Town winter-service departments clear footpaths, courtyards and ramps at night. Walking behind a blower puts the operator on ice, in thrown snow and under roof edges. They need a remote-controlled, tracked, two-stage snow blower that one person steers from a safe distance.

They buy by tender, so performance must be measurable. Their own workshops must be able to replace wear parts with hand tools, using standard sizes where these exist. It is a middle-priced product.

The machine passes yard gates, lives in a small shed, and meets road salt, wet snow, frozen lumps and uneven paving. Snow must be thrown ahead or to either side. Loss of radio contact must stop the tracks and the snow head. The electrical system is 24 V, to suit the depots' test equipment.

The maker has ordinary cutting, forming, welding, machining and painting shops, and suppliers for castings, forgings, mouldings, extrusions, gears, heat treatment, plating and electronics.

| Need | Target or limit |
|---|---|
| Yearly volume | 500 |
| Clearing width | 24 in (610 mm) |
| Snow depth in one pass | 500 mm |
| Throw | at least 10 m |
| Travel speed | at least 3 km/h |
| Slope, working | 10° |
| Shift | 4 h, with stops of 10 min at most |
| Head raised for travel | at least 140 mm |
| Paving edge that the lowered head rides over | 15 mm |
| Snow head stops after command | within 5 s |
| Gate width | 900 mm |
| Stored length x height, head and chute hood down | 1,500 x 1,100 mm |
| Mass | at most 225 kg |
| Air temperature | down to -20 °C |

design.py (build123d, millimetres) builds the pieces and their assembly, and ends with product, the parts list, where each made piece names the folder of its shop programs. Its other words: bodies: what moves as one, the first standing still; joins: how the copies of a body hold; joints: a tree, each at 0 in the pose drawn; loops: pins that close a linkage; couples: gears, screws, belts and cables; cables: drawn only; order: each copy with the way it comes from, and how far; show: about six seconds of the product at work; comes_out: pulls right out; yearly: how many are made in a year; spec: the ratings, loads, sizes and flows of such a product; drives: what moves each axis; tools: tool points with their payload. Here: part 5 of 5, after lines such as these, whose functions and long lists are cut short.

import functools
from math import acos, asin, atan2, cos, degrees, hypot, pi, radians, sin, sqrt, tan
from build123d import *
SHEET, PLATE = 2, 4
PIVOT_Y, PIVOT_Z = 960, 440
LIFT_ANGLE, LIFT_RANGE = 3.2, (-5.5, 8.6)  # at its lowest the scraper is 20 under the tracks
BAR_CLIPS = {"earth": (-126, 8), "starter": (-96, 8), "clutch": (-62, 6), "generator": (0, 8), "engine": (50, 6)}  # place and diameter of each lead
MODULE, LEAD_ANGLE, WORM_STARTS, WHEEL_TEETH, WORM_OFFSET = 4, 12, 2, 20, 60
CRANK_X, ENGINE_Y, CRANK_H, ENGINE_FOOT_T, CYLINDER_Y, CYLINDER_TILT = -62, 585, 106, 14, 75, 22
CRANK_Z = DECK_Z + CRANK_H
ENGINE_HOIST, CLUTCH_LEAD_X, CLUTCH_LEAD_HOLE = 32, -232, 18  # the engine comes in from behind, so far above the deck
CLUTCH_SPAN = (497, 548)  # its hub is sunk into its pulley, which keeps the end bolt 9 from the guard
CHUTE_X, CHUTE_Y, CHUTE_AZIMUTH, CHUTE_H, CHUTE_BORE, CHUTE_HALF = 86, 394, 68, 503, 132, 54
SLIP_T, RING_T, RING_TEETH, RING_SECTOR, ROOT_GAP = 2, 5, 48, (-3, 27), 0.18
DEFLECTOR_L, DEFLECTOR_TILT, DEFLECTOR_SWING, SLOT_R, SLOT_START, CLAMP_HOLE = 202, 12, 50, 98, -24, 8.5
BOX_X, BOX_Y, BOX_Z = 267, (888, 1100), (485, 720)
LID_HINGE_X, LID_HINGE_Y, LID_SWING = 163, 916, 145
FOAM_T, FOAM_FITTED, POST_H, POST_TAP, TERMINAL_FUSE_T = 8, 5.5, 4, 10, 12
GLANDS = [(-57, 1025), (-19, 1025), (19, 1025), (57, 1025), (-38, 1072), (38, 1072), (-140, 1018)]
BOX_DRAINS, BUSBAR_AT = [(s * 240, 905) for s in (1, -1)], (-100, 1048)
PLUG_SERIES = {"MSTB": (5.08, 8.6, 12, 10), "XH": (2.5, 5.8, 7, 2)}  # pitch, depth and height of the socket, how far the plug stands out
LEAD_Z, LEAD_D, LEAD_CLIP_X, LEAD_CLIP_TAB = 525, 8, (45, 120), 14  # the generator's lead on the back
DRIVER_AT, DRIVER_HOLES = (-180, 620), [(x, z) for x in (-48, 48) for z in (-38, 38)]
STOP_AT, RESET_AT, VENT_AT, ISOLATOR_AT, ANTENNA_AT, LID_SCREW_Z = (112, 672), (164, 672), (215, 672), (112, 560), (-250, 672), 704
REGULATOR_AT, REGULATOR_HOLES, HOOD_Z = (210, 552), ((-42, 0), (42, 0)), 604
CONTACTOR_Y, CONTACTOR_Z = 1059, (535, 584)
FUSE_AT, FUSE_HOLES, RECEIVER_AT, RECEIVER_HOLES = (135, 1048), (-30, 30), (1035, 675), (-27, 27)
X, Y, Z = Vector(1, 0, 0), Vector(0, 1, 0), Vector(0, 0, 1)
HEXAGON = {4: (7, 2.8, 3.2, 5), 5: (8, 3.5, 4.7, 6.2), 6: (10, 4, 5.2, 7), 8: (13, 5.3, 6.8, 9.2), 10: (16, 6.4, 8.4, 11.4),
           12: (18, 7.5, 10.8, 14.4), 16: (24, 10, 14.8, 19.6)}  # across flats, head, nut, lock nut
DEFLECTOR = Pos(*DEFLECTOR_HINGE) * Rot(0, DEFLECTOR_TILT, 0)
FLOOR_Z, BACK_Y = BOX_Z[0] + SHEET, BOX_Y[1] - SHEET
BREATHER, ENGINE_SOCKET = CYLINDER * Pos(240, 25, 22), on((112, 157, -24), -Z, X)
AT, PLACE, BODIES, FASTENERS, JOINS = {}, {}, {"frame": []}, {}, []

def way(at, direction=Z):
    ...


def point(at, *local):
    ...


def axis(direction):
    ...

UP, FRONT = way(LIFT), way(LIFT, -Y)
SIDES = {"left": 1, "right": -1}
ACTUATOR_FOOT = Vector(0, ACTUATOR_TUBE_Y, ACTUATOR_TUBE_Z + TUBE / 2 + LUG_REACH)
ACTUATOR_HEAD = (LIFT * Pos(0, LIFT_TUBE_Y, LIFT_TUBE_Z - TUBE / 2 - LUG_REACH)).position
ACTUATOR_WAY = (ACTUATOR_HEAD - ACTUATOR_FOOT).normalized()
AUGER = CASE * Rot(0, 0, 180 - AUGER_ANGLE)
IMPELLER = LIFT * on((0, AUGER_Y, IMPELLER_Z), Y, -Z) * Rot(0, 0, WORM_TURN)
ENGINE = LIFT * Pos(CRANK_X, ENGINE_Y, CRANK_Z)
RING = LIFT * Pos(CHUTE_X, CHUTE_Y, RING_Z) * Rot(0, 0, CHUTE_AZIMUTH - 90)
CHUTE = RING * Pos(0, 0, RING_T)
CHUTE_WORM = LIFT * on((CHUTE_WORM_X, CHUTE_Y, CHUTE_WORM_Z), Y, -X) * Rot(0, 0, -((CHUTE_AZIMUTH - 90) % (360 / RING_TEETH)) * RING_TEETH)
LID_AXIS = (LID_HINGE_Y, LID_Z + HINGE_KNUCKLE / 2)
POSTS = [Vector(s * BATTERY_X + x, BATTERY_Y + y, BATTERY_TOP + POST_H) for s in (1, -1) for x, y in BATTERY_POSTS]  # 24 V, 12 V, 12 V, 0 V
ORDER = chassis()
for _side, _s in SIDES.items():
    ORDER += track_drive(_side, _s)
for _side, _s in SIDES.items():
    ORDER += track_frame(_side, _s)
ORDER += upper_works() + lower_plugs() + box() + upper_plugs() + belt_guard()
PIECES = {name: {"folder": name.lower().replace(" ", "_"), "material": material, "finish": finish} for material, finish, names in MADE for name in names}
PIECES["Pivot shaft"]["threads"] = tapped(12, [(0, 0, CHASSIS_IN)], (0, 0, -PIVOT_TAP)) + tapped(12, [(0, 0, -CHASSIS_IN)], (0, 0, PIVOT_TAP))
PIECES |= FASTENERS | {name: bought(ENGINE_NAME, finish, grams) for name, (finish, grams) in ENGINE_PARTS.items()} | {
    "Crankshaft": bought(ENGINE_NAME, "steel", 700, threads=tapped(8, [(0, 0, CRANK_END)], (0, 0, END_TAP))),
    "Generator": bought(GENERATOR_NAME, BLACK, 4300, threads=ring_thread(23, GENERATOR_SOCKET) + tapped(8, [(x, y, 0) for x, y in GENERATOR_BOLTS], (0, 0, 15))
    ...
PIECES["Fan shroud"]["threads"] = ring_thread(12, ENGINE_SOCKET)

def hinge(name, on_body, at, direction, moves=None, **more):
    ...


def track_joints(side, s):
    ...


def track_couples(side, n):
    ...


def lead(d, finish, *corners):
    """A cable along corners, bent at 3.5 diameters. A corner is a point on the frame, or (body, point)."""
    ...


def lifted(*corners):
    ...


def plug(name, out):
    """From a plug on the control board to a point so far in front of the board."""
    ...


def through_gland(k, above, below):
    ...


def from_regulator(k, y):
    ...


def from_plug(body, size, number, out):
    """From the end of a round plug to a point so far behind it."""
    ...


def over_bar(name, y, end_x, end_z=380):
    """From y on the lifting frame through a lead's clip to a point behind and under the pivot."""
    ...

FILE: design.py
def cables():
    red, black, main = "red rubber", "black rubber", 7.5
    terminal = lambda x, z: [(DRIVER_AT[0] + x, BACK_Y - 18, z), (DRIVER_AT[0] + x, BACK_Y - 18, DRIVER_AT[1] - 57)]
    gland_z, fuse_top, switch_y, contact_x = plug("lift", 0)[0][2], FLOOR_Z + 26, BOX_Y[1] - 42, BOX_X - SHEET - 62
    clip_y, (bus_x, bus_y), (fuse_x, fuse_y), pole = BOX_Y[1] + SHEET + LEAD_D / 2, BUSBAR_AT, FUSE_AT, PLUG_SERIES["MSTB"][0] / 2
    fuse_stud, minus, earth_lug = POSTS[0] + (-25, 0, TERMINAL_FUSE_T), POSTS[3] + Z * HEXAGON[5][1], POSTS[3] + (7.5, 0, 0)
    (switch_x, switch_z), starter_x = ISOLATOR_AT, CRANK_X - 112
    return [
        lead(main, red, POSTS[1] + (-6, 0, 0), POSTS[2] + (6, 0, 0)),
        lead(main, red, fuse_stud, fuse_stud + Z * 28, (130, 1016, 700), (130, 1016, switch_z), (switch_x + 4, switch_y, switch_z)),
        lead(main, red, (switch_x + 11, switch_y + 10, switch_z), (contact_x, CONTACTOR_Y + 9, switch_z)),
        lead(main, red, (switch_x + 2, switch_y + 6, switch_z - 11), (switch_x + 6, switch_y + 6, fuse_top)),
        lead(main, red, (contact_x, CONTACTOR_Y - 9, switch_z), (176, CONTACTOR_Y - 9, switch_z), (140, 1048, 536), (-100, 1043, 546), *terminal(28, 528)),
        lead(main, black, minus, minus + Z * 27, (bus_x, bus_y - 18, minus.Z + 27), (bus_x, bus_y - 18, fuse_top)),
        lead(main, black, (bus_x - 11, bus_y + 12, 503), *terminal(-30, 503)),
        lead(8, black, *terminal(10, 524)[::-1], *through_gland(5, 534, 430), *from_plug("frame", 23, 1, 40)[::-1]),
        lead(8, black, *terminal(-10, 514)[::-1], *through_gland(4, 520, 430), *from_plug("frame", 23, 2, 40)[::-1]),
        lead(6, red, *from_regulator(0, fuse_y + 8), (fuse_x + 23, fuse_y + 8, 505)),
        lead(6, black, *from_regulator(1, 1007), (-70, 1007, 501), (bus_x + 11, bus_y - 18, 503)),
        lead(4, red, *[Vector(at) + Z * pole for at in plug("supply", 66)], (fuse_x - 17, fuse_y - 17, 532), (fuse_x - 17, fuse_y - 17, fuse_top)),
        lead(4, black, *[Vector(at) - Z * pole for at in plug("supply", 38)], (-30, 1054, 581), (bus_x, bus_y + 6, 562), (bus_x, bus_y + 6, fuse_top)),
        lead(4, black, *plug("contactor", 50), (230, CONTACTOR_Y, 636), (230, CONTACTOR_Y, sum(CONTACTOR_Z) / 2 + 17)),
        lead(4, black, *plug("stop", 62), (STOP_AT[0], 1028, STOP_AT[1]), (STOP_AT[0], BOX_Y[1] - 48, STOP_AT[1])),
        lead(4, black, (STOP_AT[0] + 11, switch_y + 8, STOP_AT[1]), (RESET_AT[0] - 11, switch_y + 8, RESET_AT[1])),
        lead(4, black, *plug("receiver", 48), (-190, 1042, RECEIVER_AT[1]), (SHEET + 16 - BOX_X, 1042, RECEIVER_AT[1])),
        lead(4, black, *plug("driver", 50), (-150, 1040, 600), (-150, BACK_Y - 34, 600)),
        lead(2, black, (ANTENNA_AT[0], BOX_Y[1] - 12, ANTENNA_AT[1]), (ANTENNA_AT[0], 1072, ANTENNA_AT[1]), (-254, RECEIVER_AT[0] + 22, RECEIVER_AT[1] + 6)),
        lead(7, black, plug("lift", 0)[0], *through_gland(1, gland_z, 290), *from_plug("actuator", 12, 1, 32)[::-1]),
        lead(6, black, from_plug("lift", 12, 3, 0)[0], *over_bar("engine", ENGINE_Y + ENGINE_SOCKET.position.Y, 19), *through_gland(2, gland_z, 384)[::-1], plug("engine", 0)[0]),
        lead(6, black, *from_plug("lift", 12, 2, 20), *lifted((CLUTCH_LEAD_X, CLUTCH_SPAN[1] - 9, CRANK_Z), (CLUTCH_LEAD_X, 815, CRANK_Z), (-134, 815, 454)),
             *over_bar("clutch", 815, 45, 402), *through_gland(3, gland_z, 402)[::-1], plug("clutch", 0)[0]),
        lead(8, black, *lifted((BAR_CLIPS["earth"][0], ENGINE_Y + 107, 415), (BAR_CLIPS["earth"][0], 760, 415)), *over_bar("earth", 800, -132),
             *through_gland(6, 702, 384)[::-1], (GLANDS[6][0], earth_lug.Y, 702), earth_lug),
        lead(8, red, *lifted((starter_x, ENGINE_Y + 160, 536), (starter_x, 826, 536)), *over_bar("starter", 826, -64), *through_gland(0, 524, 384)[::-1],
             (-12, 1040, 524), (30, 1040, 524), (76, 1040, 505), (fuse_x - 23, 1040, 505)),
        lead(LEAD_D, black, *from_plug("lift", 23, 3, 34), *lifted((-136, 802, 447), (-90, 802, 419)), *over_bar("generator", 802, 0, 360),
             (0, clip_y, 360), (0, clip_y, LEAD_Z), (REGULATOR_AT[0] - 50, clip_y, LEAD_Z)),
    ]


# Rails
#   24 V, 125 A: two batteries in series, the fuse on their plus post, isolator, contactor, motor driver, and back by the busbar (16 mm2). It bears 107 A at the most.
#     Nothing is taken from the link between the batteries, and nothing passes by the isolator, which is opened with the engine stopped.
#   From the isolator to the fuse holder, and on through a fuse each:
#     40 A: the regulator (6 mm2), which holds 28.4 V with up to 30 A from the generator (3 x 4 mm2); starter batteries are made to be charged so.
#     40 A: the starter, 30 A while it cranks, and back from the engine's foot, which earths the frame (10 mm2 in a sleeve, with ring lugs).
#     15 A: the control board, and back to the busbar (2.5 mm2). On the board, 10 A guards all outputs and 2 A the stop circuit.
#   5 V, 0.2 A: from the board's regulator to its controller and the receiver.
# Loads and inputs
#   Track motors, 31 A rated, held to 50 A by the driver's two channels, with their brakes (2 x 6 + 2 x 0.75 mm2 each, two contacts a pole); the board sends two servo pulses.
#   Lift actuator, 4 A: relays K1 and K2 reverse it (2 x 1.5 mm2). Clutch, 2 A: relay K3 (2 x 1 mm2). Contactor: relay K6.
#   Starter solenoid, 2 A: relay K4. Ignition: when relay K5 drops it joins it to the engine's own earth core. Oil sensor: an input. These share one cable of 4 x 1 mm2.
#   The stop button, or a lost radio link, drops every relay: tracks braked, clutch open, engine stopped.
#   Both contacts of the stop button lie in series with relay K7, which holds itself. Releasing the button starts nothing: only the reset button pulls K7 in again,
#     and the controller, which sees K7 drop, keeps its outputs off until the sticks are centred and the transmitter arms it anew.

product = {
    "name": "Remote-controlled tracked snow blower, 24 inch",
    "yearly": 500,
    "pieces": PIECES,
    "bodies": BODIES,
    "joins": JOINS,
    # The front idlers, the belt idler and the generator also slide in their slots while their bolts are slack; they stand as set
    "joints": [
        *track_joints("left", 1), *track_joints("right", -1),
        hinge("lift", "frame", Pos(0, PIVOT_Y, PIVOT_Z), -X, range=list(LIFT_RANGE)),
        hinge("actuator", "frame", Pos(ACTUATOR_FOOT), X),
        {"name": "rod", "type": "slide", "on": "actuator", "moves": "rod", "at": point(Pos(ACTUATOR_HEAD)), "axis": axis(ACTUATOR_WAY)},
        hinge("crank", "lift", ENGINE, FRONT), hinge("generator", "lift", PLACE["Generator rotor-1"], FRONT),
        hinge("belt idler", "lift", PLACE["Belt idler-1"], FRONT), hinge("impeller", "lift", IMPELLER, FRONT), hinge("auger", "lift", AUGER, X),
        hinge("handwheel", "lift", CHUTE_WORM, FRONT, range=[(-90 - CHUTE_AZIMUTH) * RING_TEETH, (90 - CHUTE_AZIMUTH) * RING_TEETH]),
        hinge("chute", "lift", RING, UP),
        hinge("deflector", "chute", CHUTE * DEFLECTOR, way(CHUTE, -Y), range=[0, DEFLECTOR_SWING], holds_by=["Friction washer-1", "Deflector-1"]),
        {"name": "lid screw", "type": "screw", "on": "frame", "moves": "lid screw", "at": point(PLACE["Lid screw-1"]), "axis": axis(Y), "pitch": 1, "range": [0, 5400], "comes_out": True},
        hinge("lid", "frame", Pos(0, *LID_AXIS), X, range=[0, LID_SWING], holds_by="hand", after={"lid screw": 5400}),
    ],
    # The actuator's upper pin is taken at the end of its slots, where the head's weight holds it
    "loops": [{"between": ["rod", "lift"], "at": point(Pos(ACTUATOR_HEAD)), "axis": axis(X)}],
    "couples": [
        *track_couples("left", 1), *track_couples("right", 2),
        {"follows": "generator", "drive": "crank", "between": ["Generator rotor-1", "Crank pulley-1"], "belt": "Generator belt-1"},
        # The clutch is taken as engaged; released, it brakes its pulley and the head stands while the engine runs
        {"follows": "impeller", "drive": "crank", "between": ["Impeller pulley-1", "Clutch rotor-1"], "belt": "Head belt-1"},
        {"follows": "belt idler", "drive": "crank", "between": ["Belt idler-1", "Clutch rotor-1"], "belt": "Head belt-1", "crossed": True},
        {"follows": "auger", "drive": "impeller", "ratio": WORM_STARTS / WHEEL_TEETH, "between": ["Worm wheel-1", "Worm-1"]},
        {"follows": "chute", "drive": "handwheel", "ratio": 1 / RING_TEETH, "between": ["Chute ring-1", "Chute worm-1"]},
    ],
    "drives": [
        # 1.9 N m x 40 x 0.75 at each sprocket; turning on the spot takes 53 N m on packed snow and 77 on concrete
        *[{"joint": f"{side} sprocket", "by": [f"{side.capitalize()} track motor-1", f"{side.capitalize()} motor shaft-1"], "rated": 57, "peak": 92, "speed": 450, "brake": True} for side in SIDES],
        {"joint": "lift", "by": ["Actuator-1", "Actuator rod-1"], "rated": 930, "peak": 930, "speed": 2.3, "brake": True},
        {"joint": "crank", "by": ["Crankcase-1", "Crankshaft-1"], "rated": 11, "peak": 12, "speed": 21600},
    ],
    "tools": [{"on": "Shell-1", "at": point(AUGER), "payload_kg": 10}],
    "cables": cables(),
    "order": ORDER,
    "show": [
        {"move": {"lift": -3.4}, "seconds": 1},
        {"move": {"crank": 7200, "left sprocket": 270, "right sprocket": 270}, "seconds": 2.5, "steady": True},
        {"move": {"crank": 14400, "left sprocket": 540, "right sprocket": 540, "handwheel": -5000, "deflector": 35}, "seconds": 2.5, "steady": True},
        {"move": {"lift": 8, "left sprocket": 360, "right sprocket": 720}, "seconds": 1.5},
    ],
    "spec": {"grams": 188000, "volts": 24,
             "loads": [{"joint": "auger", "newton_metres": 270}, {"joint": "impeller", "newton_metres": 36},
                       *[{"joint": f"{side} sprocket", "newton_metres": 92} for side in SIDES]]},
}
